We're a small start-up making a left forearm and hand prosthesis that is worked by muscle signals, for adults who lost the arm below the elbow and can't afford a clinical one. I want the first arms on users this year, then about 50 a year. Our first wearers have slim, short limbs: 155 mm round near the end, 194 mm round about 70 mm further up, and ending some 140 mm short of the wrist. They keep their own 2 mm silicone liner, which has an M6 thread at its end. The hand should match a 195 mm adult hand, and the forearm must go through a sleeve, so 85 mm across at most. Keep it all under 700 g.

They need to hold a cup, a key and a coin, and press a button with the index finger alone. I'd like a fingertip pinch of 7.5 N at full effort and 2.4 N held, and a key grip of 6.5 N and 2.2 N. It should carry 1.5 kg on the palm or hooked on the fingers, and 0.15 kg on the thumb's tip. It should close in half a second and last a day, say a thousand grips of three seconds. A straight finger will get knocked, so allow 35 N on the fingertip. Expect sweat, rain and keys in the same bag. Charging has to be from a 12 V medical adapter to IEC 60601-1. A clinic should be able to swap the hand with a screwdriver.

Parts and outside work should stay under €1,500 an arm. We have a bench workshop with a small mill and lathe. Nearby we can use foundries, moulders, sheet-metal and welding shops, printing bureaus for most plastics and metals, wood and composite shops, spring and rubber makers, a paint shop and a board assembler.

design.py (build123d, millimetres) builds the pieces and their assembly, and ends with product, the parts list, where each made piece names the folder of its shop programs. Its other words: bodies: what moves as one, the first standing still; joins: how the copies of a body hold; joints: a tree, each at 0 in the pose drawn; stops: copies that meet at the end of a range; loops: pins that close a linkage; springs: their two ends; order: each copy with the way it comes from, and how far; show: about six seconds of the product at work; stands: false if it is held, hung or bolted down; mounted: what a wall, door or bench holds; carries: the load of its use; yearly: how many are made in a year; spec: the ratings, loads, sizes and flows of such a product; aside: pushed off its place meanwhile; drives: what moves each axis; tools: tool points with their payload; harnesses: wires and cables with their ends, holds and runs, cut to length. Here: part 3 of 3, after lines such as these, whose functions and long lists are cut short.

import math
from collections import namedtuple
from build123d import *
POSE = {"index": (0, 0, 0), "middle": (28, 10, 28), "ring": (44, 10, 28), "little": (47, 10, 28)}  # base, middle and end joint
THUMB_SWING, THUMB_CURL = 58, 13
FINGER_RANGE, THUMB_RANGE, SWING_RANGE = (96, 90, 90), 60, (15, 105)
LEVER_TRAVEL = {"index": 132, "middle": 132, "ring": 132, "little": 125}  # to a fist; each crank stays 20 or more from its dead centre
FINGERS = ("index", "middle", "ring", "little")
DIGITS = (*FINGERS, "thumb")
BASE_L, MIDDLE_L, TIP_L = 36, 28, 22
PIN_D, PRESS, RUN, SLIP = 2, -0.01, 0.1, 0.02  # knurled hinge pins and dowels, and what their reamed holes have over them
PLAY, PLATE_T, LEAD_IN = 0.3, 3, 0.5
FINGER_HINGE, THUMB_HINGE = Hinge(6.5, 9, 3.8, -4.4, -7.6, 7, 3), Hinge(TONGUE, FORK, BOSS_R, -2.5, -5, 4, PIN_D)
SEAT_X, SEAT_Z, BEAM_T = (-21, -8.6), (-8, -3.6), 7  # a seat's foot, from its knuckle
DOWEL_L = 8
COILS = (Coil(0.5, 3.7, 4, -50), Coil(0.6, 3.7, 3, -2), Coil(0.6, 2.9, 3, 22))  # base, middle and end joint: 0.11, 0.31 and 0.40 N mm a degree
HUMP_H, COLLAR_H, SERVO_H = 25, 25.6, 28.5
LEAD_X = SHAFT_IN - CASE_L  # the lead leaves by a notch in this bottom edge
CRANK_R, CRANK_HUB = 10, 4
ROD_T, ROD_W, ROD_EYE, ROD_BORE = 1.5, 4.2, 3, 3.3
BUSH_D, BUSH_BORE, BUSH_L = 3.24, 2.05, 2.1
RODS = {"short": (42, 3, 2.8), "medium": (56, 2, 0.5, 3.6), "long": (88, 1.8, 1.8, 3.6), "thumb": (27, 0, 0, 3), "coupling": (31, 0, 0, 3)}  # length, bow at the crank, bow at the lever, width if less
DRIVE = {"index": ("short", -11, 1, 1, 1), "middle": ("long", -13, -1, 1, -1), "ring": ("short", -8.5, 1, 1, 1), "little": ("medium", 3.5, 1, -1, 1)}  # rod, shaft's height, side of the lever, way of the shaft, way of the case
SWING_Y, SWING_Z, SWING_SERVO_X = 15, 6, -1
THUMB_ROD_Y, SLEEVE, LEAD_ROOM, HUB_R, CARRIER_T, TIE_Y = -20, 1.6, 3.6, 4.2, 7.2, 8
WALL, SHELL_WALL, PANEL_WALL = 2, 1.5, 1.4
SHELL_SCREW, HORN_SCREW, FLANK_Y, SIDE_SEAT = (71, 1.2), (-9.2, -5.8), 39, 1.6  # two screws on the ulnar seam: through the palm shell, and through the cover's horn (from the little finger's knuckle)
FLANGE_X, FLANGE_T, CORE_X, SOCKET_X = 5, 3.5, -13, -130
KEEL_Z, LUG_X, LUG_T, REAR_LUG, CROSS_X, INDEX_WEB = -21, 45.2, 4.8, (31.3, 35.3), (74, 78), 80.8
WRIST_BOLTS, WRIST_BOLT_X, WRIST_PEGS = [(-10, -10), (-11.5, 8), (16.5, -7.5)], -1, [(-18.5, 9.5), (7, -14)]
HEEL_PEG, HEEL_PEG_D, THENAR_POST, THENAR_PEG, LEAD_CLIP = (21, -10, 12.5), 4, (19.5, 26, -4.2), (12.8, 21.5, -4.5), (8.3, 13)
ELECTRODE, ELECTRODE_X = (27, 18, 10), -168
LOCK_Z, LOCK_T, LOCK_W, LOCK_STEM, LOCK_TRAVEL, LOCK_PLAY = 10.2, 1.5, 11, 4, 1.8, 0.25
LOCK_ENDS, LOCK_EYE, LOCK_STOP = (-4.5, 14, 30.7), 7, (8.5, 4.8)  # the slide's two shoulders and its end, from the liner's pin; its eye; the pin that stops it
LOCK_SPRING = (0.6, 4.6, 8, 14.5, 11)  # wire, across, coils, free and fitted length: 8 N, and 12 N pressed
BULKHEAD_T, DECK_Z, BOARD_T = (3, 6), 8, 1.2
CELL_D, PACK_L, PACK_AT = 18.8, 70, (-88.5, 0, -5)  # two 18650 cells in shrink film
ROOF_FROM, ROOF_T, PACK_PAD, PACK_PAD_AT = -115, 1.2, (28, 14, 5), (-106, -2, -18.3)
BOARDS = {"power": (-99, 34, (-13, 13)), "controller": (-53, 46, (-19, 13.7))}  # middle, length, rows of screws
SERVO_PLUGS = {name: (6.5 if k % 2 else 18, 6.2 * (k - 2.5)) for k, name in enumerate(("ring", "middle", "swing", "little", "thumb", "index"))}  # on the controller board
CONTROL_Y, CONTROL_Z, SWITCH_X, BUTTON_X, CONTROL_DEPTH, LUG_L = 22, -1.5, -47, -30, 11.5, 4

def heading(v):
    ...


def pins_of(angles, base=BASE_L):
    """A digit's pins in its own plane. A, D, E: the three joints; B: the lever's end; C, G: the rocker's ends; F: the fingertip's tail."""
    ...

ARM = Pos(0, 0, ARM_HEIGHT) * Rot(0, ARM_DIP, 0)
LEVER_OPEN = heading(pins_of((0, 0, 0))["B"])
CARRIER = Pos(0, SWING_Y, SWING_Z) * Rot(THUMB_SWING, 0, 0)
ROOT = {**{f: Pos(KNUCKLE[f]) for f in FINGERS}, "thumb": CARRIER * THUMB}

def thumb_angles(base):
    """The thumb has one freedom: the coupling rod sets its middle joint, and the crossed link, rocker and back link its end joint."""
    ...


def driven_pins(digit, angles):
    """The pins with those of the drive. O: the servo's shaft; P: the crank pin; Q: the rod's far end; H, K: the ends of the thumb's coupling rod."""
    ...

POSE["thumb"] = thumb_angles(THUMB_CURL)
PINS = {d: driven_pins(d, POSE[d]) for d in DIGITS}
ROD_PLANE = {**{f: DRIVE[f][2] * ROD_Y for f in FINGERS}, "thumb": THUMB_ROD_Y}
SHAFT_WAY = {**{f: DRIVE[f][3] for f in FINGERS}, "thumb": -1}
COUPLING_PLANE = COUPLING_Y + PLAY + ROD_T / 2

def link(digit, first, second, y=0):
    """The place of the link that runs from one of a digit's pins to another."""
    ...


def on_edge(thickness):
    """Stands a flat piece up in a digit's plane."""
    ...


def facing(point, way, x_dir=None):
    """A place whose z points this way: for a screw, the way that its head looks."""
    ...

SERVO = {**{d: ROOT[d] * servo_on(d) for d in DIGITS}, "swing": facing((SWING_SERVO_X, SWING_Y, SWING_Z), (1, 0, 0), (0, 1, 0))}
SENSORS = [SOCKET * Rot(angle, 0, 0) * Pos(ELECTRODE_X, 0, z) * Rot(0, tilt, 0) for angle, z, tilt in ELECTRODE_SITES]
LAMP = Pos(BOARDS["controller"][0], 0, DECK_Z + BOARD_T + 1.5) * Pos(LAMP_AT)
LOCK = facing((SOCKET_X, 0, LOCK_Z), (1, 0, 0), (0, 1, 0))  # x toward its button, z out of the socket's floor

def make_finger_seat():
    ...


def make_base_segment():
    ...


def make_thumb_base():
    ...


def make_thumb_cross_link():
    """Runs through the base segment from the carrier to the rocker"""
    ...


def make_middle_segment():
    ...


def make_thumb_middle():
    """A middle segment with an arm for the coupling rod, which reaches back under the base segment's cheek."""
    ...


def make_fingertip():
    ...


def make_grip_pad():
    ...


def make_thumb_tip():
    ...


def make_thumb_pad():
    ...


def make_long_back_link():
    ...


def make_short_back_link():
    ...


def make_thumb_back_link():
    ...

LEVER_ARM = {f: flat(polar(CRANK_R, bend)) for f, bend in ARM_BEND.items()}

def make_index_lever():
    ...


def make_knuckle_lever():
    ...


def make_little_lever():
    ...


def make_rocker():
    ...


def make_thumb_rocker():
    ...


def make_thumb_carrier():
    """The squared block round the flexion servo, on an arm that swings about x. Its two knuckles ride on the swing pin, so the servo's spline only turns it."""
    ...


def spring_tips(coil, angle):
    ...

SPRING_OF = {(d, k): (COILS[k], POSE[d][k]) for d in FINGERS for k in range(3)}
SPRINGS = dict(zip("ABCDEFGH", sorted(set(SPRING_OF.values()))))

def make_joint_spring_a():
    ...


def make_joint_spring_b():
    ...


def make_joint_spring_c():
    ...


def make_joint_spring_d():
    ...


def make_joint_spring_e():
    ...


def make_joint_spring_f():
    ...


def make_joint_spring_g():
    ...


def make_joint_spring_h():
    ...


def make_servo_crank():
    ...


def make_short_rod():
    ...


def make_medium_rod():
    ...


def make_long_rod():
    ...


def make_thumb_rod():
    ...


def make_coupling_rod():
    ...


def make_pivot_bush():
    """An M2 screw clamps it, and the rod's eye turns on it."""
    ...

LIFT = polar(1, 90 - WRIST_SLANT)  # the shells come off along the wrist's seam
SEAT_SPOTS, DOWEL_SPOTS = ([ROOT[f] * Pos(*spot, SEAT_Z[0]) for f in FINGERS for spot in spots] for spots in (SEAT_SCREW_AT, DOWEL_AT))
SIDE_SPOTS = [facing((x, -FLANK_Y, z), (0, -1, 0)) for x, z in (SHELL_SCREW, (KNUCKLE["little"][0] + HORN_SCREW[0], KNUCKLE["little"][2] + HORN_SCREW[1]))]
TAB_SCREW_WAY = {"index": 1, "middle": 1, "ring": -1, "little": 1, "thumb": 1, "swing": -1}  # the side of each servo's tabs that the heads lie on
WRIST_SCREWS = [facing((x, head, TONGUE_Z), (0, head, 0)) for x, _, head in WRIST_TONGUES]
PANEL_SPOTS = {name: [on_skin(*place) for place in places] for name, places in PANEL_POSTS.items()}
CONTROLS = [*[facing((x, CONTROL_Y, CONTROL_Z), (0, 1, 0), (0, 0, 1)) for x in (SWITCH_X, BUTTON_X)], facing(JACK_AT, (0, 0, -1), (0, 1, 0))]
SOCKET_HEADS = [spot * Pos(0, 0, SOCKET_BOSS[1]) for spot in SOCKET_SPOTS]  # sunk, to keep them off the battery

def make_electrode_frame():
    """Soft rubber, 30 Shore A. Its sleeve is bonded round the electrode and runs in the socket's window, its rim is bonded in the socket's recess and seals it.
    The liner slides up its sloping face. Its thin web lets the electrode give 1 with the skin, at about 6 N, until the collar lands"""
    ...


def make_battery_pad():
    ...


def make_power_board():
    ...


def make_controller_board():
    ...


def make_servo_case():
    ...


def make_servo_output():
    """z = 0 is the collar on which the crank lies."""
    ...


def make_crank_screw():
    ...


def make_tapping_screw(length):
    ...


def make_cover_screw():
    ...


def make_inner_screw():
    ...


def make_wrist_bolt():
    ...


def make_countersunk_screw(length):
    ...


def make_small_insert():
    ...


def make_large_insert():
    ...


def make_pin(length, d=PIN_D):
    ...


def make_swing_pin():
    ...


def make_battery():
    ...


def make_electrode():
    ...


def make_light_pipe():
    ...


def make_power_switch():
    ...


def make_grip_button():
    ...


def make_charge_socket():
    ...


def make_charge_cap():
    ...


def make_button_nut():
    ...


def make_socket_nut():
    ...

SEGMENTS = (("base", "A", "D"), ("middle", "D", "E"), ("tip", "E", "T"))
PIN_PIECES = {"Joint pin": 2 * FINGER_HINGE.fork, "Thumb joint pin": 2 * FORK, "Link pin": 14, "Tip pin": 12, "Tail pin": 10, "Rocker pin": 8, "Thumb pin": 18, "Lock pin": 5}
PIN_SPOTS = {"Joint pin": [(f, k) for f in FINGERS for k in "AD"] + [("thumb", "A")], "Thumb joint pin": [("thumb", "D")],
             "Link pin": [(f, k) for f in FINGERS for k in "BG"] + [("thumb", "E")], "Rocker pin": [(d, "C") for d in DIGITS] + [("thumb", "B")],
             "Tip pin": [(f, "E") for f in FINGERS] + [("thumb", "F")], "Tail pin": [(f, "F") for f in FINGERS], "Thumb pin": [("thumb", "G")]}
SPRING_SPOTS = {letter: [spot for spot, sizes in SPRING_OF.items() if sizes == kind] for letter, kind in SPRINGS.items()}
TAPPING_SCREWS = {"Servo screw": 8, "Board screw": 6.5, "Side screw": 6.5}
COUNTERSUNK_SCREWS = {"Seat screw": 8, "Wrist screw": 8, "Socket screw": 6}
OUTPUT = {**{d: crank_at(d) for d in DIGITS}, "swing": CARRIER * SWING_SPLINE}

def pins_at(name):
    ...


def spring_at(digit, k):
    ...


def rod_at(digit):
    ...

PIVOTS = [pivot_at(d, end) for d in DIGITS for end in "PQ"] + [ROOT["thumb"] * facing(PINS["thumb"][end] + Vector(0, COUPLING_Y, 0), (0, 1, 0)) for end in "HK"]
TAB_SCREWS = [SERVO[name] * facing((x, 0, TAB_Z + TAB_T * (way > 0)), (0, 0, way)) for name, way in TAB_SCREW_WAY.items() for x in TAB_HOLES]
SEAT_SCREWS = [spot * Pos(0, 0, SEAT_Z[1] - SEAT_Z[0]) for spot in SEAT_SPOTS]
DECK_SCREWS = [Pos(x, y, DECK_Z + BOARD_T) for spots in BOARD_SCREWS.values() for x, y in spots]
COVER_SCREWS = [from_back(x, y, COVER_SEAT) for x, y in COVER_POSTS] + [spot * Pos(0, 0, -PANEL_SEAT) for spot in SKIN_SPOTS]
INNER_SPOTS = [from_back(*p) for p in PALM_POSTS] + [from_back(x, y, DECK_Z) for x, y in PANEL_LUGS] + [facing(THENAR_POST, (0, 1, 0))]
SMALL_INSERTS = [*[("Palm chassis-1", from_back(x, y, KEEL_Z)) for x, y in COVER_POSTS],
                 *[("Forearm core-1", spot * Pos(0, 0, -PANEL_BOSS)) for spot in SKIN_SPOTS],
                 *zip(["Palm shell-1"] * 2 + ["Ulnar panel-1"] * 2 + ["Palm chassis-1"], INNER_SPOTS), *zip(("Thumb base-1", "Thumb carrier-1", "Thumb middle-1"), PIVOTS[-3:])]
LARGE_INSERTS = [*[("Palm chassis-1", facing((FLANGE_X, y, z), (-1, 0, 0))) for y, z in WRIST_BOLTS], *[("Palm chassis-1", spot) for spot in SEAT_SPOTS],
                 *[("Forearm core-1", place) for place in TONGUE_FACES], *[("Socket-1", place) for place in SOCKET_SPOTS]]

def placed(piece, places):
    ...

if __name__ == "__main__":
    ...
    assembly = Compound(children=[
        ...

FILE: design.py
        ARM * CARRIER * make_thumb_carrier(),  # Thumb carrier-1
        ARM * link("thumb", "B", "C") * make_thumb_cross_link(),  # Thumb cross link-1
        ARM * link("thumb", "A", "D") * make_thumb_base(),  # Thumb base-1
        ARM * link("thumb", "D", "E") * make_thumb_middle(),  # Thumb middle-1
        ARM * link("thumb", "E", "T") * make_thumb_tip(),  # Thumb tip-1
        ARM * link("thumb", "E", "T") * make_thumb_pad(),  # Thumb pad-1
        ARM * link("thumb", "G", "F") * make_thumb_back_link(),  # Thumb back link-1
        *placed(make_finger_seat(), [ROOT[f] for f in FINGERS]),  # Finger seat
        *placed(make_base_segment(), [link(f, "A", "D") for f in FINGERS]),  # Base segment
        *placed(make_middle_segment(), [link(f, "D", "E") for f in FINGERS]),  # Middle segment
        *placed(make_fingertip(), [link(f, "E", "T") for f in FINGERS]),  # Fingertip
        *placed(make_grip_pad(), [link(f, "E", "T") for f in FINGERS]),  # Grip pad
        ARM * link("index", "A", "B") * on_edge(PLATE_T) * make_index_lever(),  # Index lever-1
        *placed(make_knuckle_lever(), [link(f, "A", "B") * on_edge(PLATE_T) for f in ("middle", "ring")]),  # Knuckle lever
        ARM * link("little", "A", "B") * on_edge(PLATE_T) * make_little_lever(),  # Little lever-1
        *placed(make_long_back_link(), [link(f, "B", "C") for f in FINGERS]),  # Long back link
        *placed(make_rocker(), [link(f, "D", "C") * on_edge(PLATE_T) for f in FINGERS]),  # Rocker
        ARM * link("thumb", "D", "C") * on_edge(PLATE_T) * make_thumb_rocker(),  # Thumb rocker-1
        *placed(make_short_back_link(), [link(f, "G", "F") for f in FINGERS]),  # Short back link
        *placed(make_joint_spring_a(), [spring_at(*spot) for spot in SPRING_SPOTS["A"]]),  # Joint spring A
        *placed(make_joint_spring_b(), [spring_at(*spot) for spot in SPRING_SPOTS["B"]]),  # Joint spring B
        *placed(make_joint_spring_c(), [spring_at(*spot) for spot in SPRING_SPOTS["C"]]),  # Joint spring C
        *placed(make_joint_spring_d(), [spring_at(*spot) for spot in SPRING_SPOTS["D"]]),  # Joint spring D
        *placed(make_joint_spring_e(), [spring_at(*spot) for spot in SPRING_SPOTS["E"]]),  # Joint spring E
        *placed(make_joint_spring_f(), [spring_at(*spot) for spot in SPRING_SPOTS["F"]]),  # Joint spring F
        *placed(make_joint_spring_g(), [spring_at(*spot) for spot in SPRING_SPOTS["G"]]),  # Joint spring G
        *placed(make_joint_spring_h(), [spring_at(*spot) for spot in SPRING_SPOTS["H"]]),  # Joint spring H
        *placed(make_pin(PIN_PIECES["Joint pin"], FINGER_HINGE.pin), pins_at("Joint pin")),  # Joint pin
        *placed(make_pin(PIN_PIECES["Thumb joint pin"]), pins_at("Thumb joint pin")),  # Thumb joint pin
        *placed(make_pin(PIN_PIECES["Link pin"]), pins_at("Link pin")),  # Link pin
        *placed(make_pin(PIN_PIECES["Tip pin"]), pins_at("Tip pin")),  # Tip pin
        *placed(make_pin(PIN_PIECES["Tail pin"]), pins_at("Tail pin")),  # Tail pin
        *placed(make_pin(PIN_PIECES["Rocker pin"]), pins_at("Rocker pin")),  # Rocker pin
        *placed(make_pin(PIN_PIECES["Thumb pin"]), pins_at("Thumb pin")),  # Thumb pin
        ARM * facing((LUG_X + LUG_T, SWING_Y, SWING_Z), (1, 0, 0)) * make_swing_pin(),  # Swing pin-1
        *placed(make_servo_case(), SERVO.values()),  # Servo case
        *placed(make_servo_output(), OUTPUT.values()),  # Servo output
        *placed(make_servo_crank(), OUTPUT.values()),  # Servo crank
        *placed(make_crank_screw(), [OUTPUT[d] * Pos(0, 0, PLATE_T) for d in DIGITS]),  # Crank screw
        *placed(make_short_rod(), [rod_at("index"), rod_at("ring")]),  # Short rod
        ARM * rod_at("little") * make_medium_rod(),  # Medium rod-1
        ARM * rod_at("middle") * make_long_rod(),  # Long rod-1
        ARM * rod_at("thumb") * make_thumb_rod(),  # Thumb rod-1
        ARM * link("thumb", "H", "K", COUPLING_PLANE) * on_edge(ROD_T) * make_coupling_rod(),  # Coupling rod-1
        *placed(make_pivot_bush(), PIVOTS),  # Pivot bush
        *placed(make_cover_screw(), [place * Pos(0, 0, BUSH_L) for place in PIVOTS]),  # Pivot screw
        ARM * Pos(BOARDS["power"][0], 0, DECK_Z) * make_power_board(),  # Power board-1
        ARM * Pos(BOARDS["controller"][0], 0, DECK_Z) * make_controller_board(),  # Controller board-1
        ARM * LAMP * make_light_pipe(),  # Light pipe-1
        ARM * Pos(PACK_AT) * make_battery(),  # Battery-1
        ARM * Pos(PACK_PAD_AT) * make_battery_pad(),  # Battery pad-1
        *placed(make_electrode(), SENSORS),  # Electrode
        *placed(make_electrode_frame(), SENSORS),  # Electrode frame
        ARM * CONTROLS[0] * make_power_switch(),  # Power switch-1
        ARM * CONTROLS[1] * make_grip_button(),  # Grip button-1
        ARM * CONTROLS[1] * Pos(0, 0, -WALL - 2) * make_button_nut(),  # Button nut-1
        ARM * CONTROLS[2] * make_charge_socket(),  # Charge socket-1
        ARM * CONTROLS[2] * Pos(0, 0, 2) * make_charge_cap(),  # Charge cap-1
        ARM * CONTROLS[2] * Pos(0, 0, -WALL - 2) * make_socket_nut(),  # Socket nut-1
        *placed(make_tapping_screw(TAPPING_SCREWS["Servo screw"]), TAB_SCREWS),  # Servo screw
        *placed(make_countersunk_screw(COUNTERSUNK_SCREWS["Seat screw"]), SEAT_SCREWS),  # Seat screw
        *placed(make_pin(DOWEL_L), [spot * Pos(0, 0, SEAT_Z[1] - SEAT_Z[0] - DOWEL_L) for spot in DOWEL_SPOTS]),  # Seat dowel

        *placed(make_tapping_screw(TAPPING_SCREWS["Side screw"]), [spot * Pos(0, 0, SIDE_SEAT) for spot in SIDE_SPOTS]),  # Side screw
        *placed(make_tapping_screw(TAPPING_SCREWS["Board screw"]), DECK_SCREWS),  # Board screw
        *placed(make_cover_screw(), COVER_SCREWS),  # Cover screw
        *placed(make_inner_screw(), [spot * Pos(0, 0, 3) for spot in INNER_SPOTS]),  # Inner screw
        *placed(make_wrist_bolt(), [facing((WRIST_BOLT_X, y, z), (-1, 0, 0)) for y, z in WRIST_BOLTS]),  # Wrist bolt
        *placed(make_countersunk_screw(COUNTERSUNK_SCREWS["Wrist screw"]), WRIST_SCREWS),  # Wrist screw
        *placed(make_countersunk_screw(COUNTERSUNK_SCREWS["Socket screw"]), SOCKET_HEADS),  # Socket screw
        *placed(make_small_insert(), [place for _, place in SMALL_INSERTS]),  # Small insert
        *placed(make_large_insert(), [place for _, place in LARGE_INSERTS]),  # Large insert
    ])


# ======== The product
def point(p=(0, 0, 0), on=Location()):
    return [round(v, 4) for v in (ARM * on * Pos(p)).position]


def toward(v, on=Location()):
    return [round(a - b, 5) for a, b in zip((ARM * on * Pos(v)).position, (ARM * on).position)]


def numbered(name, first, count):
    return [f"{name}-{first + k}" for k in range(count)]


NUMBER = {name: k + 1 for k, name in enumerate(SERVO)}
PIN_NAME = {spot: f"{name}-{k + 1}" for name, spots in PIN_SPOTS.items() for k, spot in enumerate(spots)}
SPRING_NAME = {spot: f"Joint spring {letter}-{k + 1}" for letter, spots in SPRING_SPOTS.items() for k, spot in enumerate(spots)}
ROD_NAME = {"index": "Short rod-1", "middle": "Long rod-1", "ring": "Short rod-2", "little": "Medium rod-1", "thumb": "Thumb rod-1"}
LEVER_NAME = {"index": "Index lever-1", "middle": "Knuckle lever-1", "ring": "Knuckle lever-2", "little": "Little lever-1"}
INSERTS = [(f"{name}-{k + 1}", host, place) for name, spots in (("Small insert", SMALL_INSERTS), ("Large insert", LARGE_INSERTS)) for k, (host, place) in enumerate(spots)]
JOINTS = ("base joint", "middle joint", "end joint")
ROD_FIRST = ("ring", "little")  # these fingers get their rods on the bench


def names(digit):
    """The copies that make up a digit."""
    n = NUMBER[digit]
    own = {"seat": "carrier", "base": "base", "middle": "middle", "tip": "tip", "pad": "pad", "long": "cross link", "short": "back link", "rocker": "rocker"} if digit == "thumb" else {}
    return {"seat": f"Finger seat-{n}", "base": f"Base segment-{n}", "middle": f"Middle segment-{n}", "tip": f"Fingertip-{n}", "pad": f"Grip pad-{n}",
            "lever": LEVER_NAME.get(digit), "long": f"Long back link-{n}", "rocker": f"Rocker-{n}", "short": f"Short back link-{n}",
            "case": f"Servo case-{n}", "output": f"Servo output-{n}", "crank": f"Servo crank-{n}", "screw": f"Crank screw-{n}", "rod": ROD_NAME[digit],
            "P": f"Pivot screw-{2 * n - 1}", "Q": f"Pivot screw-{2 * n}", "P bush": f"Pivot bush-{2 * n - 1}", "Q bush": f"Pivot bush-{2 * n}",
            "H": f"Pivot screw-{2 * n + 1}", "K": f"Pivot screw-{2 * n + 2}", "H bush": f"Pivot bush-{2 * n + 1}", "K bush": f"Pivot bush-{2 * n + 2}",
            **{k: name for (d, k), name in (PIN_NAME | SPRING_NAME).items() if d == digit},
            **{key: f"Thumb {piece}-1" for key, piece in own.items()}}


def inserts_in(host):
    return [name for name, owner, _ in INSERTS if owner == host]


def root_body(digit):
    return "thumb carrier" if digit == "thumb" else "arm"


def servo_turn(digit, angles):
    """How far the servo stands from the drawn pose when the digit has these angles."""
    p, drawn = driven_pins(digit, angles), PINS[digit]
    return round((heading(p["P"] - p["O"]) - heading(drawn["P"] - drawn["O"]) + 180) % 360 - 180, 2)


def bodies_of(digit):
    parts = {"base": ["base", "D", 0], "middle": ["middle", 1, 2], "tip": ["tip", "pad", "E"], "rocker": ["rocker"], "short link": ["short", "G", "F"], "crank": ["output", "crank", "screw", "P bush", "P"], "rod": ["rod"]}
    if digit == "thumb":
        parts |= {"base": ["base", "D", "Q bush", "Q", *inserts_in("Thumb base-1")], "middle": ["middle", "K bush", "K", *inserts_in("Thumb middle-1")], "long link": ["long", "C"], "side link": ["Coupling rod-1"]}
    else:
        parts |= {"lever": ["lever", "Q bush", "Q"], "long link": ["long", "B", "C"]}
    return {f"{digit} {part}": [names(digit).get(key, key) for key in keys] for part, keys in parts.items()}


def pin_point(digit, pin):
    y = ROD_PLANE[digit] if pin in "OPQ" else COUPLING_PLANE if pin in "HK" else 0
    return point(PINS[digit][pin] + Vector(0, y, 0), ROOT[digit])


def joints_of(digit):
    def hinge(name, on, moves, pin, **more):
        return {"name": f"{digit} {name}", "type": "hinge", "on": f"{digit} {on}" if on else root_body(digit), "moves": f"{digit} {moves}", "at": pin_point(digit, pin), "axis": toward((0, -1, 0), ROOT[digit]), **more}

    thumb, opened, curled = digit == "thumb", servo_turn(digit, (0, 0, 0)), thumb_angles(THUMB_RANGE)
    joints = [hinge("servo", None, "crank", "O", range=[opened, servo_turn(digit, curled) if thumb else opened + LEVER_TRAVEL[digit]])]
    for k, (on, (moves, pin, _), most) in enumerate(zip((None, "base", "middle"), SEGMENTS, curled if thumb else FINGER_RANGE)):
        straight = {} if thumb else {"after": {f"{digit} {JOINTS[j]}": -POSE[digit][j] for j in range(3) if j != k}}  # a finger's joint has its whole range while those that share its travel are straight
        joints.append(hinge(JOINTS[k], on, moves, pin, range=[-POSE[digit][k], most - POSE[digit][k]], **straight))
    joints += [hinge("crank pin", "crank", "rod", "P"), hinge("rocker", "base", "rocker", "D"), hinge("short link", "rocker", "short link", "G")]
    return joints + ([hinge("long link", None, "long link", "B"), hinge("side link", None, "side link", "H")] if thumb else [hinge("lever", None, "lever", "A"), hinge("long link", "lever", "long link", "B")])


def loops_of(digit):
    pairs = [("short link", "tip", "F"), ("long link", "rocker", "C"), *([("rod", "base", "Q"), ("side link", "middle", "K")] if digit == "thumb" else [("rod", "lever", "Q")])]
    return [{"between": [f"{digit} {a}", f"{digit} {b}"], "at": pin_point(digit, pin), "axis": toward((0, -1, 0), ROOT[digit])} for a, b, pin in pairs]


def springs_of(digit):
    chain = [root_body(digit), *[f"{digit} {name}" for name, _, _ in SEGMENTS]]
    return [{"copy": SPRING_NAME[d, k], **{end: [chain[k + j], point(leg, spring_at(d, k))] for j, (end, leg) in enumerate(zip(("from", "to"), spring_tips(*sizes)))}} for (d, k), sizes in SPRING_OF.items() if d == digit]


def stops_of(digit):
    chain = [names(digit)[key] for key in ("seat", "base", "middle", "tip")]
    ends = [(0, 0), (1, 0), (2, 0), (0, THUMB_RANGE if digit == "thumb" else FINGER_RANGE[0])]
    return [{"joint": f"{digit} {JOINTS[k]}", "at": angle - POSE[digit][k], "between": [chain[k + 1], chain[k]]} for k, angle in ends]


def joins_of(digit):
    n = names(digit)
    pressed = [("A", "seat"), ("D", "base"), ("E", "tip"), ("G", "short"), ("F", "short"), ("B", "seat" if digit == "thumb" else "long"), ("C", "long")]
    return [[n[pin], n[host], "press"] for pin, host in pressed] + [[n["pad"], n["tip"], "glue"]]


def put(copies, way, on=Location(), travel=30):
    return {"put": copies if isinstance(copies, list) else [copies], "from": toward(Vector(way).normalized(), on), "travel": travel}


def put_by(copy, *moves, on=Location()):
    return {"put": [copy], "path": [toward(move, on) for move in moves]}


def with_inserts(host):
    return [{"put": [host]}, *[put(name, (0, 0, 1), place, 40) for name, owner, place in INSERTS if owner == host]]


def tab_screws(servo):
    return put(numbered("Servo screw", 2 * NUMBER[servo] - 1, 2), (0, 0, TAB_SCREW_WAY[servo]), SERVO[servo], 70)


def servo_group(digit):
    n = names(digit)
    return {"group": f"{digit} servo", "steps": [{"put": [n["case"], n["output"]]}, put(n["crank"], (0, 0, 1), SERVO[digit]), put(n["screw"], (0, 0, 1), SERVO[digit])]}


def rod_steps(finger):
    return [put(names(finger)["rod"], (0, 0, 1), travel=50), *[put(names(finger)[key], (0, DRIVE[finger][2], 0)) for key in ("Q bush", "Q")]]


def digit_group(digit):
    n, root, finger = names(digit), ROOT[digit], digit != "thumb"
    base, middle, end = (link(digit, a, b) for _, a, b in SEGMENTS)
    end_spring, middle_spring = ([put(n[k], (0, way, 0), root)] if finger else [] for k, way in ((2, -1), (1, 1)))
    long_link = [put(n["long"], (-0.5, 0, -1), link(digit, "B", "C")), put(n["C"], (0, 1, 0), root)] if finger else []
    steps = [*with_inserts(n["middle"]), *end_spring, put(n["tip"], (1, 0, 0), end), put(n["pad"], (0, 0, 1) if finger else (1, 0, 0), end), put(n["E"], (0, 1, 0), root),
             *middle_spring, put(n["rocker"], (0, 0, -1), middle), *long_link, put(n["base"], (-1, 0, 0 if finger else 0.2), base), put(n["D"], (0, 1, 0), root)]
    short = [put(n["short"], (0, 0, -1), link(digit, "G", "F")), put([n["G"], n["F"]], (0, 1, 0), root)]
    if finger:
        steps += [put(n[0], (0, 1, 0), root), put(n["lever"], (-1, 0, 0), base), put(n["seat"], (-1, 0, 0), root), put(n["A"], (0, 1, 0), root),
                  put(n["B"], (0, 1, 0), root), *short, *(rod_steps(digit) if digit in ROD_FIRST else [])]
    else:
        steps += [put(n["long"], (0, 0, -1), base, 40), put(n["C"], (0, -1, 0), root), *short,
                  *with_inserts(n["base"])[1:], put(n["seat"], (-1, 0, 0), root), put(n["A"], (0, 1, 0), root), put(n["B"], (0, -1, 0), root), *with_inserts(n["seat"])[1:],
                  *[put(copies, (0, 1, 0), root) for copies in ("Coupling rod-1", [n["H bush"], n["K bush"]], [n["H"], n["K"]])], put("Servo crank-6", (-1, 0, 0)),
                  put([n["case"], n["output"]], (0, -1, 0), root, 40), tab_screws(digit), *[put(n[key], (0, -1, 0), root) for key in ("crank", "screw", "rod", "P bush", "P", "Q bush", "Q")]]
    return {"group": digit, "steps": steps}


def finger_steps(finger):
    """The seat slides onto the beam; two dowels aim it, and two screws clamp it."""
    first = 2 * NUMBER[finger] - 1
    ulnar, radial = numbered("Seat screw", first, 2)
    steps = [digit_group(finger), put_by(f"@{finger}", (10, 0, 0), (0, 0, 90)), put(numbered("Seat dowel", first, 2), (0, 0, 1), travel=60),
             put_by(radial, (0, 0, 8.5), (0, -6.5, 0), (0, 0, 50)) if finger in ROD_FIRST else put(radial, (0, 0, 1), travel=60), put(ulnar, (0, 0, 1), travel=60)]
    return steps if finger in ROD_FIRST else steps + rod_steps(finger)


def free_finger(turn):
    """The joint angles of a finger that touches nothing, with its lever turned so far: those at which its three springs hold the least energy."""
    def angles(middle, end):
        return (round(turn + LEVER_OPEN - heading(pins_of((0, middle, end))["B"]), 2), middle, end)

    shapes = [angles(middle, end) for middle in range(75) for end in range(20, 60)]
    return min((shape for shape in shapes if 0 < shape[0] < FINGER_RANGE[0] - 0.3),
               key=lambda shape: sum(c.wire**4 / ((2 * c.r - c.wire) * c.turns) * (angle - c.free) ** 2 for c, angle in zip(COILS, shape)))


def grip(seconds, swing=THUMB_SWING, **angles):
    move = {"thumb swing": swing - THUMB_SWING}
    for digit, target in angles.items():
        move |= {f"{digit} servo": servo_turn(digit, target), **{f"{digit} {JOINTS[k]}": target[k] - POSE[digit][k] for k in (1, 2) if digit in FINGERS}}
    return {"move": move, "seconds": seconds}


def made(name, material="PA12", finish="#161616 paint", **more):
    return {name: {"folder": name.lower().replace(" ", "_"), "material": material, "finish": finish, **more}}


def m2(male, start, end):
    return [{"male": male, "d": 2, "pitch": 0.4, "from": list(start), "to": list(end)}]


def bush_thread(male, d, start, end):
    return [{"male": male, "d": d, "pitch": 0.75, "from": [0, 0, start], "to": [0, 0, end]}]


# Supply rails and what they feed
#   BAT, 7.4 V, 6 A with six servos stalled: the protected 2S pack > power J1 > 8 A fuse > high-side FET > VIN. The rocker switch (power J2) is the stop: it opens the FET and so cuts every drive.
#   CHARGE, 12 V, 0.8 A from an IEC 60601-1 adapter: the capped jack in the back panel > power J3 > 1.5 A fuse, clamp and diode > LTC4002 charger, 1 A to 8.4 V, also with the switch off.
#     It reads the pack's thermistor, and waits outside 0 to 50 C.
#   VIN, 6 to 8.4 V, 6 A: power J4 > link > controller J1 > six 1.25 A fuses > J4 to J9 > each servo's own lead.
#     Each servo holds its driver, encoder and current limit, reports position, current and temperature on BUS, and lets go at 70 C. None has a brake.
#     The controller closes a digit until it stalls, then lowers its limit: the rated torque takes 0.33 A, or 0.8 W in the winding.
#   EMG_SUPPLY, 5.5 V or more, 2 mA: from VIN by a diode and a filter > controller J3 and J2 > the flexors' and the extensors' electrode, whose signals go to ADC0 and ADC2.
#   +3V3, 30 mA: MIC5219 from VIN > processor, radio, LED and grip button (power J5, by the link). ADC1 reads the pack's volts.
LAST_BOARD_SCREW = f"Board screw-{len(DECK_SCREWS)}"


def plug(board_name, ref, **more):
    return {"board": f"{board_name} board-1", "ref": ref, "after": LAST_BOARD_SCREW, **more}


def bare(copy, by, at, out, row, pitch, on=Location()):
    return {"on": copy, "by": by, "at": point(at, on), "out": toward(out, on), "row": toward(row, on), "pitch": pitch}


def taped(copy, at, along=(-1, 0, 0), on=Location()):
    return {"by": "tape", "on": copy, "at": point(at, on), "along": toward(along, on)}


def on_roof(x, y):
    return taped("Forearm core-1", (x, y, DECK_Z - 1.2)) | {"by": "glue"}


def harness(name, after, first, last, way, wires, cover=None):
    """One run between two ends. way: free lengths, points that it is led through, and holds."""
    holds = {f"hold{k}": item for k, item in enumerate(way) if isinstance(item, dict)}
    via = [f"hold{k}" if isinstance(item, dict) else point(item) if isinstance(item, (tuple, Vector)) else item for k, item in enumerate(way)]
    return {"name": name, "after": after, "ends": {"a": first, "b": last}, "holds": holds, "runs": [{"via": ["a", *via, "b"], **({"cover": cover} if cover else {})}],
            "wires": [[net, f"a.{pin}", f"b.{pin}", size, amps] for pin, (net, size, amps) in enumerate(wires, 1)]}


def servo_lead(name, through_bottom, *way):
    case = f"Servo case-{NUMBER[name]}"
    start = bare(case, "lead", *(((LEAD_X + 1.2, 0, 2), (0, 0, -1)) if through_bottom else ((LEAD_X + 2, 0, 1.2), (-1, 0, 0))), (0, 1, 0), 0.8, SERVO[name])
    end = plug("Controller", f"J{4 + list(SERVO_PLUGS).index(name)}", keyed="any plug fits any socket: each servo answers to its own address", fitted_in_place=name == "thumb")
    return harness(f"{name.capitalize()} servo lead", tab_screws("index" if name in FINGERS else "swing")["put"][0], start, end, way,
                   [(net, "AWG30 silicone black", amps) for net, amps in (("GND", 1), (f"V_{name.upper()}", 1), ("BUS", 0.01))], "twisted")


def control_lead(name, place, end, nets, size, amps, *way):
    return harness(f"{name} lead", "Button nut-1", bare(f"{name}-1", "solder", (0, 0, -CONTROL_DEPTH - LUG_L), (0, 0, -1), (1, 0, 0), 5, place), end, way, [(net, f"{size} {colour}", amps) for net, colour in nets.items()])


def electrode_lead(k, muscles, ref, *way):
    return harness(f"{muscles.capitalize()} electrode lead", LAST_BOARD_SCREW, bare(f"Electrode-{k + 1}", "lead", (ELECTRODE[0] / 2, 0, 8.2), (1, 0, 0), (0, 1, 0), 0.8, SENSORS[k]),
                   plug("Controller", ref, keyed="a marker sleeve on each lead", fitted_in_place=muscles == "extensor"), way, [(net, "AWG30 silicone black", 0.01) for net in ("EMG_SUPPLY", muscles.upper(), "GND")], "twisted")


HARNESSES = [
    servo_lead("index", False, 19, (45, 2.5, -12), taped("Servo case-2", (36, -0.1, -11), (-1, 0, 0.6)), 94, (28, 0.5, -5.5), (20, 0.5, -5.3), (2, 5, -6), (-15, 8, 0), (-24, 13.5, 10), (-32, 15.5, 11.6)),
    servo_lead("middle", True, 18, (35, -26, -12), taped("Servo case-2", (26, -23.2, -10), (-1, 0, 0.2)), 85, (15, -21, -8.5), (6, -16.5, -8.5), (-14, -16.3, -7), (-20, -13, 1), (-24, -10.5, 9), (-32, -9.3, 11.6)),
    servo_lead("ring", False, 29, (40, -33, -7), taped("Servo case-2", (27, -20.5, -6)), 70, (15, -20.5, -6), (0, -19, -6), (-15, -19, -6), (-19.5, -18, 1), (-21.5, -16.5, 8)),
    servo_lead("little", False, 19, (21.4, 1.2, 1), (20, 1.2, -2), taped("Servo case-6", (10, 1.2, -1)), 60, (-5, 0.5, -1), (-16, 2, 4), (-25, 3, 10.6), (-32, 3.1, 11.6)),
    servo_lead("swing", True, 32, (-8, -1.5, 6.5), (-17, -2.5, 9)),
    servo_lead("thumb", True, 25, *[(SERVO["thumb"] * Pos(p)).position for p in ((LEAD_X + 2.5, -3, -1.8), (LEAD_X + 4, -9, -1.8))], {"tie": "Thumb carrier-1", "at": point((28, TIE_Y, 5.6), CARRIER), "along": toward((-0.6, -0.8, 0), CARRIER)},
               50, (18, 11, 15), (2, 8, 13.5), {"by": "Wrist connector-1", "at": point((CORE_X + 1.5, *LEAD_CLIP)), "along": toward((-1, 0, 0)), "after": "Wrist connector-1"}, 18),
    harness("Battery lead", "Battery-1", bare("Battery-1", "lead", (2.5 - PACK_L / 2, 8.5, CELL_D / 2), (0, 0, 1), (0, -1, 0), 2, Pos(PACK_AT)), plug("Power", "J1", after="Battery-1"), [44, (-121, 8.5, 18), (-120.5, 9, 27), (-115, 9.5, 32)],
            [("BAT", "AWG20 silicone red", 6), ("NTC", "AWG22 silicone white", 0.01), ("GND", "AWG20 silicone black", 6)]),
    harness("Board link", LAST_BOARD_SCREW, plug("Power", "J4"), plug("Controller", "J1"), [22, (-79.3, -9, 25)],
            [*[("VIN", "AWG24 silicone red", 3)] * 2, *[("GND", "AWG24 silicone black", 3)] * 2, ("SENSE", "AWG28 silicone grey", 0.01), ("BUTTON", "AWG28 silicone white", 0.01)]),
    control_lead("Power switch", CONTROLS[0], plug("Power", "J2"), {"GND": "black", "GATE": "red"}, "AWG28 silicone", 0.01,
                 24, (-47, 0.5, 1), (-48, 0.5, 6), on_roof(-58, 4), 50, (-75, 4, 6.9), (-79, 4.5, 11), (-78.5, 4.8, 20), (-83, 4.8, 24.5)),
    control_lead("Grip button", CONTROLS[1], plug("Power", "J5"), {"BUTTON": "grey", "GND": "black"}, "AWG30 silicone", 0.01,
                 36, (-32, 1, 0), (-40, 3, 5.5), (-50, 7, 6.9), on_roof(-58, 9), 42, (-75, 12, 6.9), (-79, 13, 11), (-79.5, 13.5, 17), (-83, 13.5, 20)),
    control_lead("Charge socket", CONTROLS[2], plug("Power", "J3"), {"GND": "black", "CHARGE": "red"}, "AWG28 silicone", 0.8,
                 28, (-42, -8, 6.5), on_roof(-58, -3), 104, (-71, 0, 6.9), (-88, 0, 6.9), (-108, -12, 6.9), (-119, -14, 9), (-119, -14.5, 22), (-115, -14.6, 25)),
    electrode_lead(0, "flexor", "J3", 95, (-146, 9.5, 34.5), (-131, 4, 33.3), (-124, 5, 32.5), (-114, 17, 28), (-100, 16, 25), (-90, 14, 25), (-78, 13, 23.5), (-73, 13, 21)),
    electrode_lead(1, "extensor", "J2", 125, (-140, -8.5, -20.5), (-131, -9, -17.8), (-126, -9, -10), (-125.2, -9, 0), (-122, -8.5, 9), (-119, -5, 18), (-106, -1, 27), (-90, -0.5, 28.5), (-78, 1, 26), (-73, 4, 21)),
]


SERVO_UNIT = "serial-bus micro servo 23 x 12 x 28.5, coreless, steel gears, aluminium case, sealed at case and shaft, 6 to 8.4 V, 1 A stall, 0.72 N m, 0.16 s per 60 deg, with current limit and thermal cut-out"
BLACK = "#161616 plastic"

product = {
    "name": "Myoelectric forearm and hand prosthesis",
    "yearly": 50,
    "pieces": {
        **made("Palm shell"), **made("Thenar cover"), **made("Back cover"), **made("Ulnar panel"), **made("Radial panel"), **made("Back panel"), **made("Wrist connector"),
        **made("Palm chassis", finish=BLACK), **made("Forearm core", finish=BLACK), **made("Socket", finish=BLACK), **made("Socket cushion", "foam", "dark grey foam"), **made("Battery pad", "foam", "dark grey foam"),
        **made("Electrode frame", "rubber NBR", "#161616 rubber"), **made("Lock slide", "stainless steel 304", "stainless steel"), **made("Lock button"), **made("Lock spring", "stainless steel 304", "stainless steel"),
        **made("Thumb carrier", finish=BLACK), **made("Thumb cross link", finish=BLACK), **made("Finger seat", finish=BLACK), **made("Base segment", finish=BLACK), **made("Middle segment", finish=BLACK),
        **made("Thumb base", finish=BLACK), **made("Thumb middle", finish=BLACK), **made("Thumb tip", finish=BLACK), **made("Thumb back link"), **made("Thumb pad", "rubber NBR", "#161616 rubber"),
        **made("Fingertip", finish=BLACK), **made("Long back link"), **made("Short back link"), **made("Grip pad", "rubber NBR", "#161616 rubber"), **made("Rocker", "acetal (POM)", BLACK), **made("Thumb rocker", "acetal (POM)", BLACK),
        **{name: piece for f, copy in LEVER_NAME.items() for name, piece in made(copy[:-2], "aluminium 6061-T6", "black anodised", threads=m2(False, (*LEVER_ARM[f], 0), (*LEVER_ARM[f], PLATE_T))).items()},
        **made("Servo crank", "aluminium 6061-T6", "black anodised", threads=m2(False, (CRANK_R, 0, 0), (CRANK_R, 0, PLATE_T))),
        **{name: piece for kind in RODS for name, piece in made(f"{kind.capitalize()} rod", "stainless steel 304", "blackened steel").items()},
        **made("Pivot bush", "brass C360", "brass"),
        **{name: piece for letter in SPRINGS for name, piece in made(f"Joint spring {letter}", "stainless spring steel 301", "stainless steel", flexible=True).items()},
        **made("Power board", "FR4", "black plastic"), **made("Controller board", "FR4", "black plastic"),
        **{name: {"bought": f"ground hinge pin {PIN_D}x{length}, one end knurled to 2.15", "material": "stainless steel 304", "finish": "blackened steel"} for name, length in PIN_PIECES.items() if name != "Joint pin"},  # drawn without the knurl
        "Joint pin": {"bought": "hardened ground hinge pin 3x18, one end knurled to 3.15", "material": "stainless steel 420", "finish": "blackened steel"},  # drawn without the knurl
        "Seat dowel": {"bought": f"ISO2338 {PIN_D}x{DOWEL_L}"},
        "Swing pin": {"bought": "headed ground hinge pin 4x22, knurled under its head", "material": "stainless steel 304", "finish": "stainless steel"},  # drawn without the knurl
        "Servo case": {"bought": SERVO_UNIT, "finish": "black anodised", "grams": 18.6},
        "Servo output": {"bought": SERVO_UNIT, "finish": "steel", "grams": 1.4, "threads": m2(False, (0, 0, SERVO_H - COLLAR_H), (0, 0, SERVO_H - COLLAR_H - 5))},
        "Crank screw": {"bought": "washer-head screw M2x4", "finish": "blackened steel", "material": "steel", "threads": m2(True, (0, 0, 0), (0, 0, -4))},
        **{name: {"bought": f"TAPPING 2.2x{length}", "finish": "blackened steel" if name == "Side screw" else "zinc steel"} for name, length in TAPPING_SCREWS.items()},
        **{name: {"bought": f"ISO10642 M3x{length}", "finish": "blackened steel"} for name, length in COUNTERSUNK_SCREWS.items()},
        "Pivot screw": {"bought": "ISO7045 M2x5", "finish": "blackened steel"},
        "Cover screw": {"bought": "ISO7045 M2x5", "finish": "blackened steel"},
        "Inner screw": {"bought": "ISO7045 M2x6"},
        "Wrist bolt": {"bought": "ISO4762 M3x10"},
        "Liner pin": {"bought": "ratchet locking pin for an arm liner, M6", "material": "stainless steel 304", "finish": "stainless steel"},
        "Small insert": {"bought": "INSERT M2x3"},
        "Large insert": {"bought": "INSERT M3x4"},
        "Battery": {"bought": "lithium-ion battery pack 2S 18650, 7.4 V 2600 mAh, 10 A, with protection board and thermistor", "finish": "blue plastic", "grams": 98},
        "Electrode": {"bought": "myoelectric electrode 27 x 18 x 10, 5 to 19 V, 90 to 450 Hz, adjustable gain", "finish": "grey plastic", "grams": 4.4},
        "Light pipe": {"bought": "round light pipe 3 x 9", "finish": "clear", "material": "PC"},
        "Power switch": {"bought": "mini rocker switch KCD11, 6 A", "finish": "black plastic", "grams": 2},
        "Grip button": {"bought": "momentary push button 7 mm, 0.5 A", "finish": "black plastic", "grams": 2, "threads": bush_thread(True, 7, 0, -7)},
        "Button nut": {"bought": "panel nut M7x0.75", "finish": "nickel", "material": "brass", "threads": bush_thread(False, 7, 0, 2)},
        "Charge socket": {"bought": "sealed DC panel jack 5.5 x 2.1, 12 V 2 A", "finish": "black plastic", "grams": 3, "threads": bush_thread(True, 8, 0, -7)},
        "Charge cap": {"bought": "rubber sealing plug for a 5.5 mm barrel opening", "finish": "#161616 rubber", "material": "rubber"},
        "Socket nut": {"bought": "panel nut M8x0.75", "finish": "nickel", "material": "brass", "threads": bush_thread(False, 8, 0, 2)},
    },
    "bodies": {"arm": ["Palm chassis-1"], "thumb carrier": ["Thumb carrier-1", "Servo output-6", "Servo crank-6", "Servo case-5", *[names("thumb")[key] for key in ("A", "B", "H", "H bush")], *inserts_in("Thumb carrier-1"), *tab_screws("thumb")["put"]],
               "lock slide": ["Lock slide-1", "Lock button-1"], **{name: copies for d in DIGITS for name, copies in bodies_of(d).items()}},
    "joins": [*[join for d in DIGITS for join in joins_of(d)], *[[name, host, "press"] for name, host, _ in INSERTS],  # the inserts are knurled and melted in
              *[[pin, "Palm chassis-1", "press"] for pin in ("Swing pin-1", *numbered("Seat dowel", 1, len(DOWEL_SPOTS)))], ["Servo crank-6", "Thumb carrier-1", "glue"],
              ["Lock pin-1", "Socket-1", "press"], ["Charge cap-1", "Charge socket-1", "press"], ["Lock button-1", "Lock slide-1", "glue"], *[[f"Electrode frame-{n}", other, "glue"] for n in (1, 2) for other in ("Socket-1", f"Electrode-{n}")],
              ["Socket cushion-1", "Socket-1", "glue"], ["Battery pad-1", "Back panel-1", "glue"], ["Light pipe-1", "Radial panel-1", "glue"], ["Power switch-1", "Forearm core-1", "snap"]],
    "joints": [{"name": "thumb swing", "type": "hinge", "on": "arm", "moves": "thumb carrier", "at": point(on=OUTPUT["swing"]), "axis": toward((1, 0, 0)), "range": [a - THUMB_SWING for a in SWING_RANGE]},
               {"name": "lock release", "type": "slide", "on": "arm", "moves": "lock slide", "at": point((0, 0, LOCK_T / 2), LOCK), "axis": toward((-1, 0, 0), LOCK), "range": [0, LOCK_TRAVEL]},
               *[joint for d in DIGITS for joint in joints_of(d)]],
    "loops": [loop for d in DIGITS for loop in loops_of(d)],
    "stops": [{"joint": "thumb swing", "at": SWING_RANGE[0] - THUMB_SWING, "between": ["Thumb carrier-1", "Palm chassis-1"]},
              *[{"joint": "lock release", "at": end, "between": ["Lock slide-1", "Lock pin-1"]} for end in (0, LOCK_TRAVEL)], *[stop for d in DIGITS for stop in stops_of(d)]],
    "springs": [{"copy": "Lock spring-1", "from": ["arm", point((LOCK_ENDS[0] - LOCK_SPRING[4], 0, LOCK_T / 2), LOCK)], "to": ["lock slide", point((LOCK_ENDS[0], 0, LOCK_T / 2), LOCK)]},
                *[spring for d in DIGITS for spring in springs_of(d)]],
    "drives": [{"joint": "thumb swing" if name == "swing" else f"{name} servo", "by": [f"Servo case-{n}", f"Servo output-{n}"], "rated": 0.24, "peak": 0.72, "speed": 383, "brake": False} for name, n in NUMBER.items()],
    "tools": [{"on": "Palm shell-1", "at": point((85, 0, 14)), "payload_kg": 1.5},
              *[{"on": names(f)["middle"], "at": point((MIDDLE_L / 2, 0, 0), link(f, "D", "E")), "payload_kg": 1.5 / 4} for f in FINGERS],  # the same load, hooked on the four fingers
              {"on": "Thumb pad-1", "at": point(PINS["thumb"]["T"], ROOT["thumb"]), "payload_kg": 0.15}],
    "harnesses": HARNESSES,
    "order": [
        *with_inserts("Palm chassis-1"),
        servo_group("middle"), put_by("@middle servo", (0, 0.3, 0), (0, 0, -45)), tab_screws("middle"),
        servo_group("little"), put("@little servo", (0, -1, 0), travel=60), tab_screws("little"),
        servo_group("ring"), put("@ring servo", (0, -1, 0), travel=60), tab_screws("ring"),
        servo_group("index"), put("@index servo", (0, 1, 0), travel=60), tab_screws("index"),
        digit_group("thumb"), put("@thumb", (0, 1, 0), CARRIER, 60), put("Swing pin-1", (1, 0, 0), travel=70),
        *[step for f in ("middle", "ring", "little", "index") for step in finger_steps(f)],
        *[put(names(f)[key], (0, SHAFT_WAY[f], 0), travel=70) for f in FINGERS for key in ("P bush", "P")],
        put(["Servo case-6", "Servo output-6"], (-1, 0, 0), travel=50), tab_screws("swing"),
        put("Wrist connector-1", (-1, 0, 0), travel=40), put(numbered("Wrist bolt", 1, 3), (-1, 0, 0)),
        {"group": "lock", "steps": [{"put": ["Lock slide-1"]}, put("Lock button-1", (1, 0, 0), LOCK), put("Lock spring-1", (-1, 0, 0), LOCK)]},
        {"group": "core", "steps": with_inserts("Forearm core-1")},
        {"group": "socket", "steps": [*with_inserts("Socket-1"), put("@lock", (1, 0, 0), LOCK, 60), put("Lock pin-1", (1, 0, 0)), put("Socket cushion-1", (-1, 0, 0), travel=80),
                                      *[put_by(f"{name}-{k + 1}", (0, 0, -20), (-70, 0, 0), on=sensor) for k, sensor in enumerate(SENSORS) for name in ("Electrode frame", "Electrode")],
                                      put("@core", (1, 0, 0)), put(numbered("Socket screw", 1, 2), (1, 0, 0), travel=60), put("Socket screw-3", (1, 0, 0), travel=150)]},
        put("@socket", (-1, 0, 0), travel=40), *[put(f"Wrist screw-{k + 1}", (0, 0, 1), head) for k, head in enumerate(WRIST_SCREWS)],
        put(["Power switch-1", "Grip button-1"], (0, 1, 0)), put("Charge socket-1", (0, 0, -1)),
        put("Socket nut-1", (0, 0, 1), travel=50), put_by("Button nut-1", (0, -14.5, 0), (0, 0, 40)),
        put(["Power board-1", "Controller board-1"], (0, 0, 1), travel=50),
        put(numbered("Board screw", 1, len(DECK_SCREWS)), (0, 0, 1), travel=50),
        put("Liner pin-1", (-1, 0, 0), travel=90) | {"aside": {copy: toward((-LOCK_TRAVEL, 0, 0), LOCK) for copy in ("Lock slide-1", "Lock button-1")}},
        put("Battery-1", (0, 0, -1), travel=60),
        {"group": "palm shell", "steps": with_inserts("Palm shell-1")}, put_by("@palm shell", LIFT * 40, (0, -110, 0)), put(numbered("Inner screw", 1, 2), (0, 0, -1), travel=50),
        put_by("Thenar cover-1", (0, 4, 0), (0, 2, 0.8), (-30, 40, 0)), put("Inner screw-5", (0, 1, 0)),
        put("Back cover-1", -LIFT, travel=50), put(numbered("Cover screw", 1, 3), (0, 0, -1)), put(numbered("Side screw", 1, 2), (0, -1, 0)),
        {"group": "ulnar panel", "steps": with_inserts("Ulnar panel-1")}, put("@ulnar panel", (0, -1, 0.3), travel=60), put(numbered("Inner screw", 3, 2), (0, 0, -1), travel=50),
        {"group": "back panel", "steps": [{"put": ["Back panel-1"]}, put("Battery pad-1", (0, 0, 1))]}, put("@back panel", (0, 0, -1), travel=50), put(numbered("Cover screw", 6, 2), (0, 0, -1)), put("Charge cap-1", (0, 0, -1)),
        put_by("Radial panel-1", (0, 1.3, 0.4), (0, 60, 4)), *[put(f"Cover screw-{4 + k}", (0, 0, 1), spot) for k, spot in enumerate(PANEL_SPOTS["radial"])], put("Light pipe-1", (0, 0, 1)),
    ],
    "show": [grip(1, 20, **dict.fromkeys(FINGERS, free_finger(8)), thumb=thumb_angles(2)),  # open
             grip(1.5, 72, **dict.fromkeys(FINGERS, free_finger(78)), thumb=thumb_angles(26)),  # power grip
             grip(1.5, 20, index=free_finger(8), **{f: free_finger(LEVER_TRAVEL[f] - 2) for f in FINGERS[1:]}, thumb=thumb_angles(4)),  # pointing, from a fist
             grip(1, 36, index=free_finger(95), thumb=thumb_angles(15)), grip(1, 36, thumb=thumb_angles(35)),  # key grip
             grip(1, 48, **dict.fromkeys(FINGERS, free_finger(36)), thumb=thumb_angles(12)),
             grip(1.5, 48, index=(89.3, 0, 0), thumb=thumb_angles(33)),  # pinch, pad to pad
             grip(1, **POSE)],
    "carries": [{"on": ["Palm shell-1"], "newtons": 15}],
    "stands": False,
    "mounted": ["Socket-1"],  # worn over the wearer's own 2 mm pin liner, whose pin the lock holds; the electrodes reach the skin through two windows punched in it
    "spec": {"grams": 540, "volts": 7.4},
}
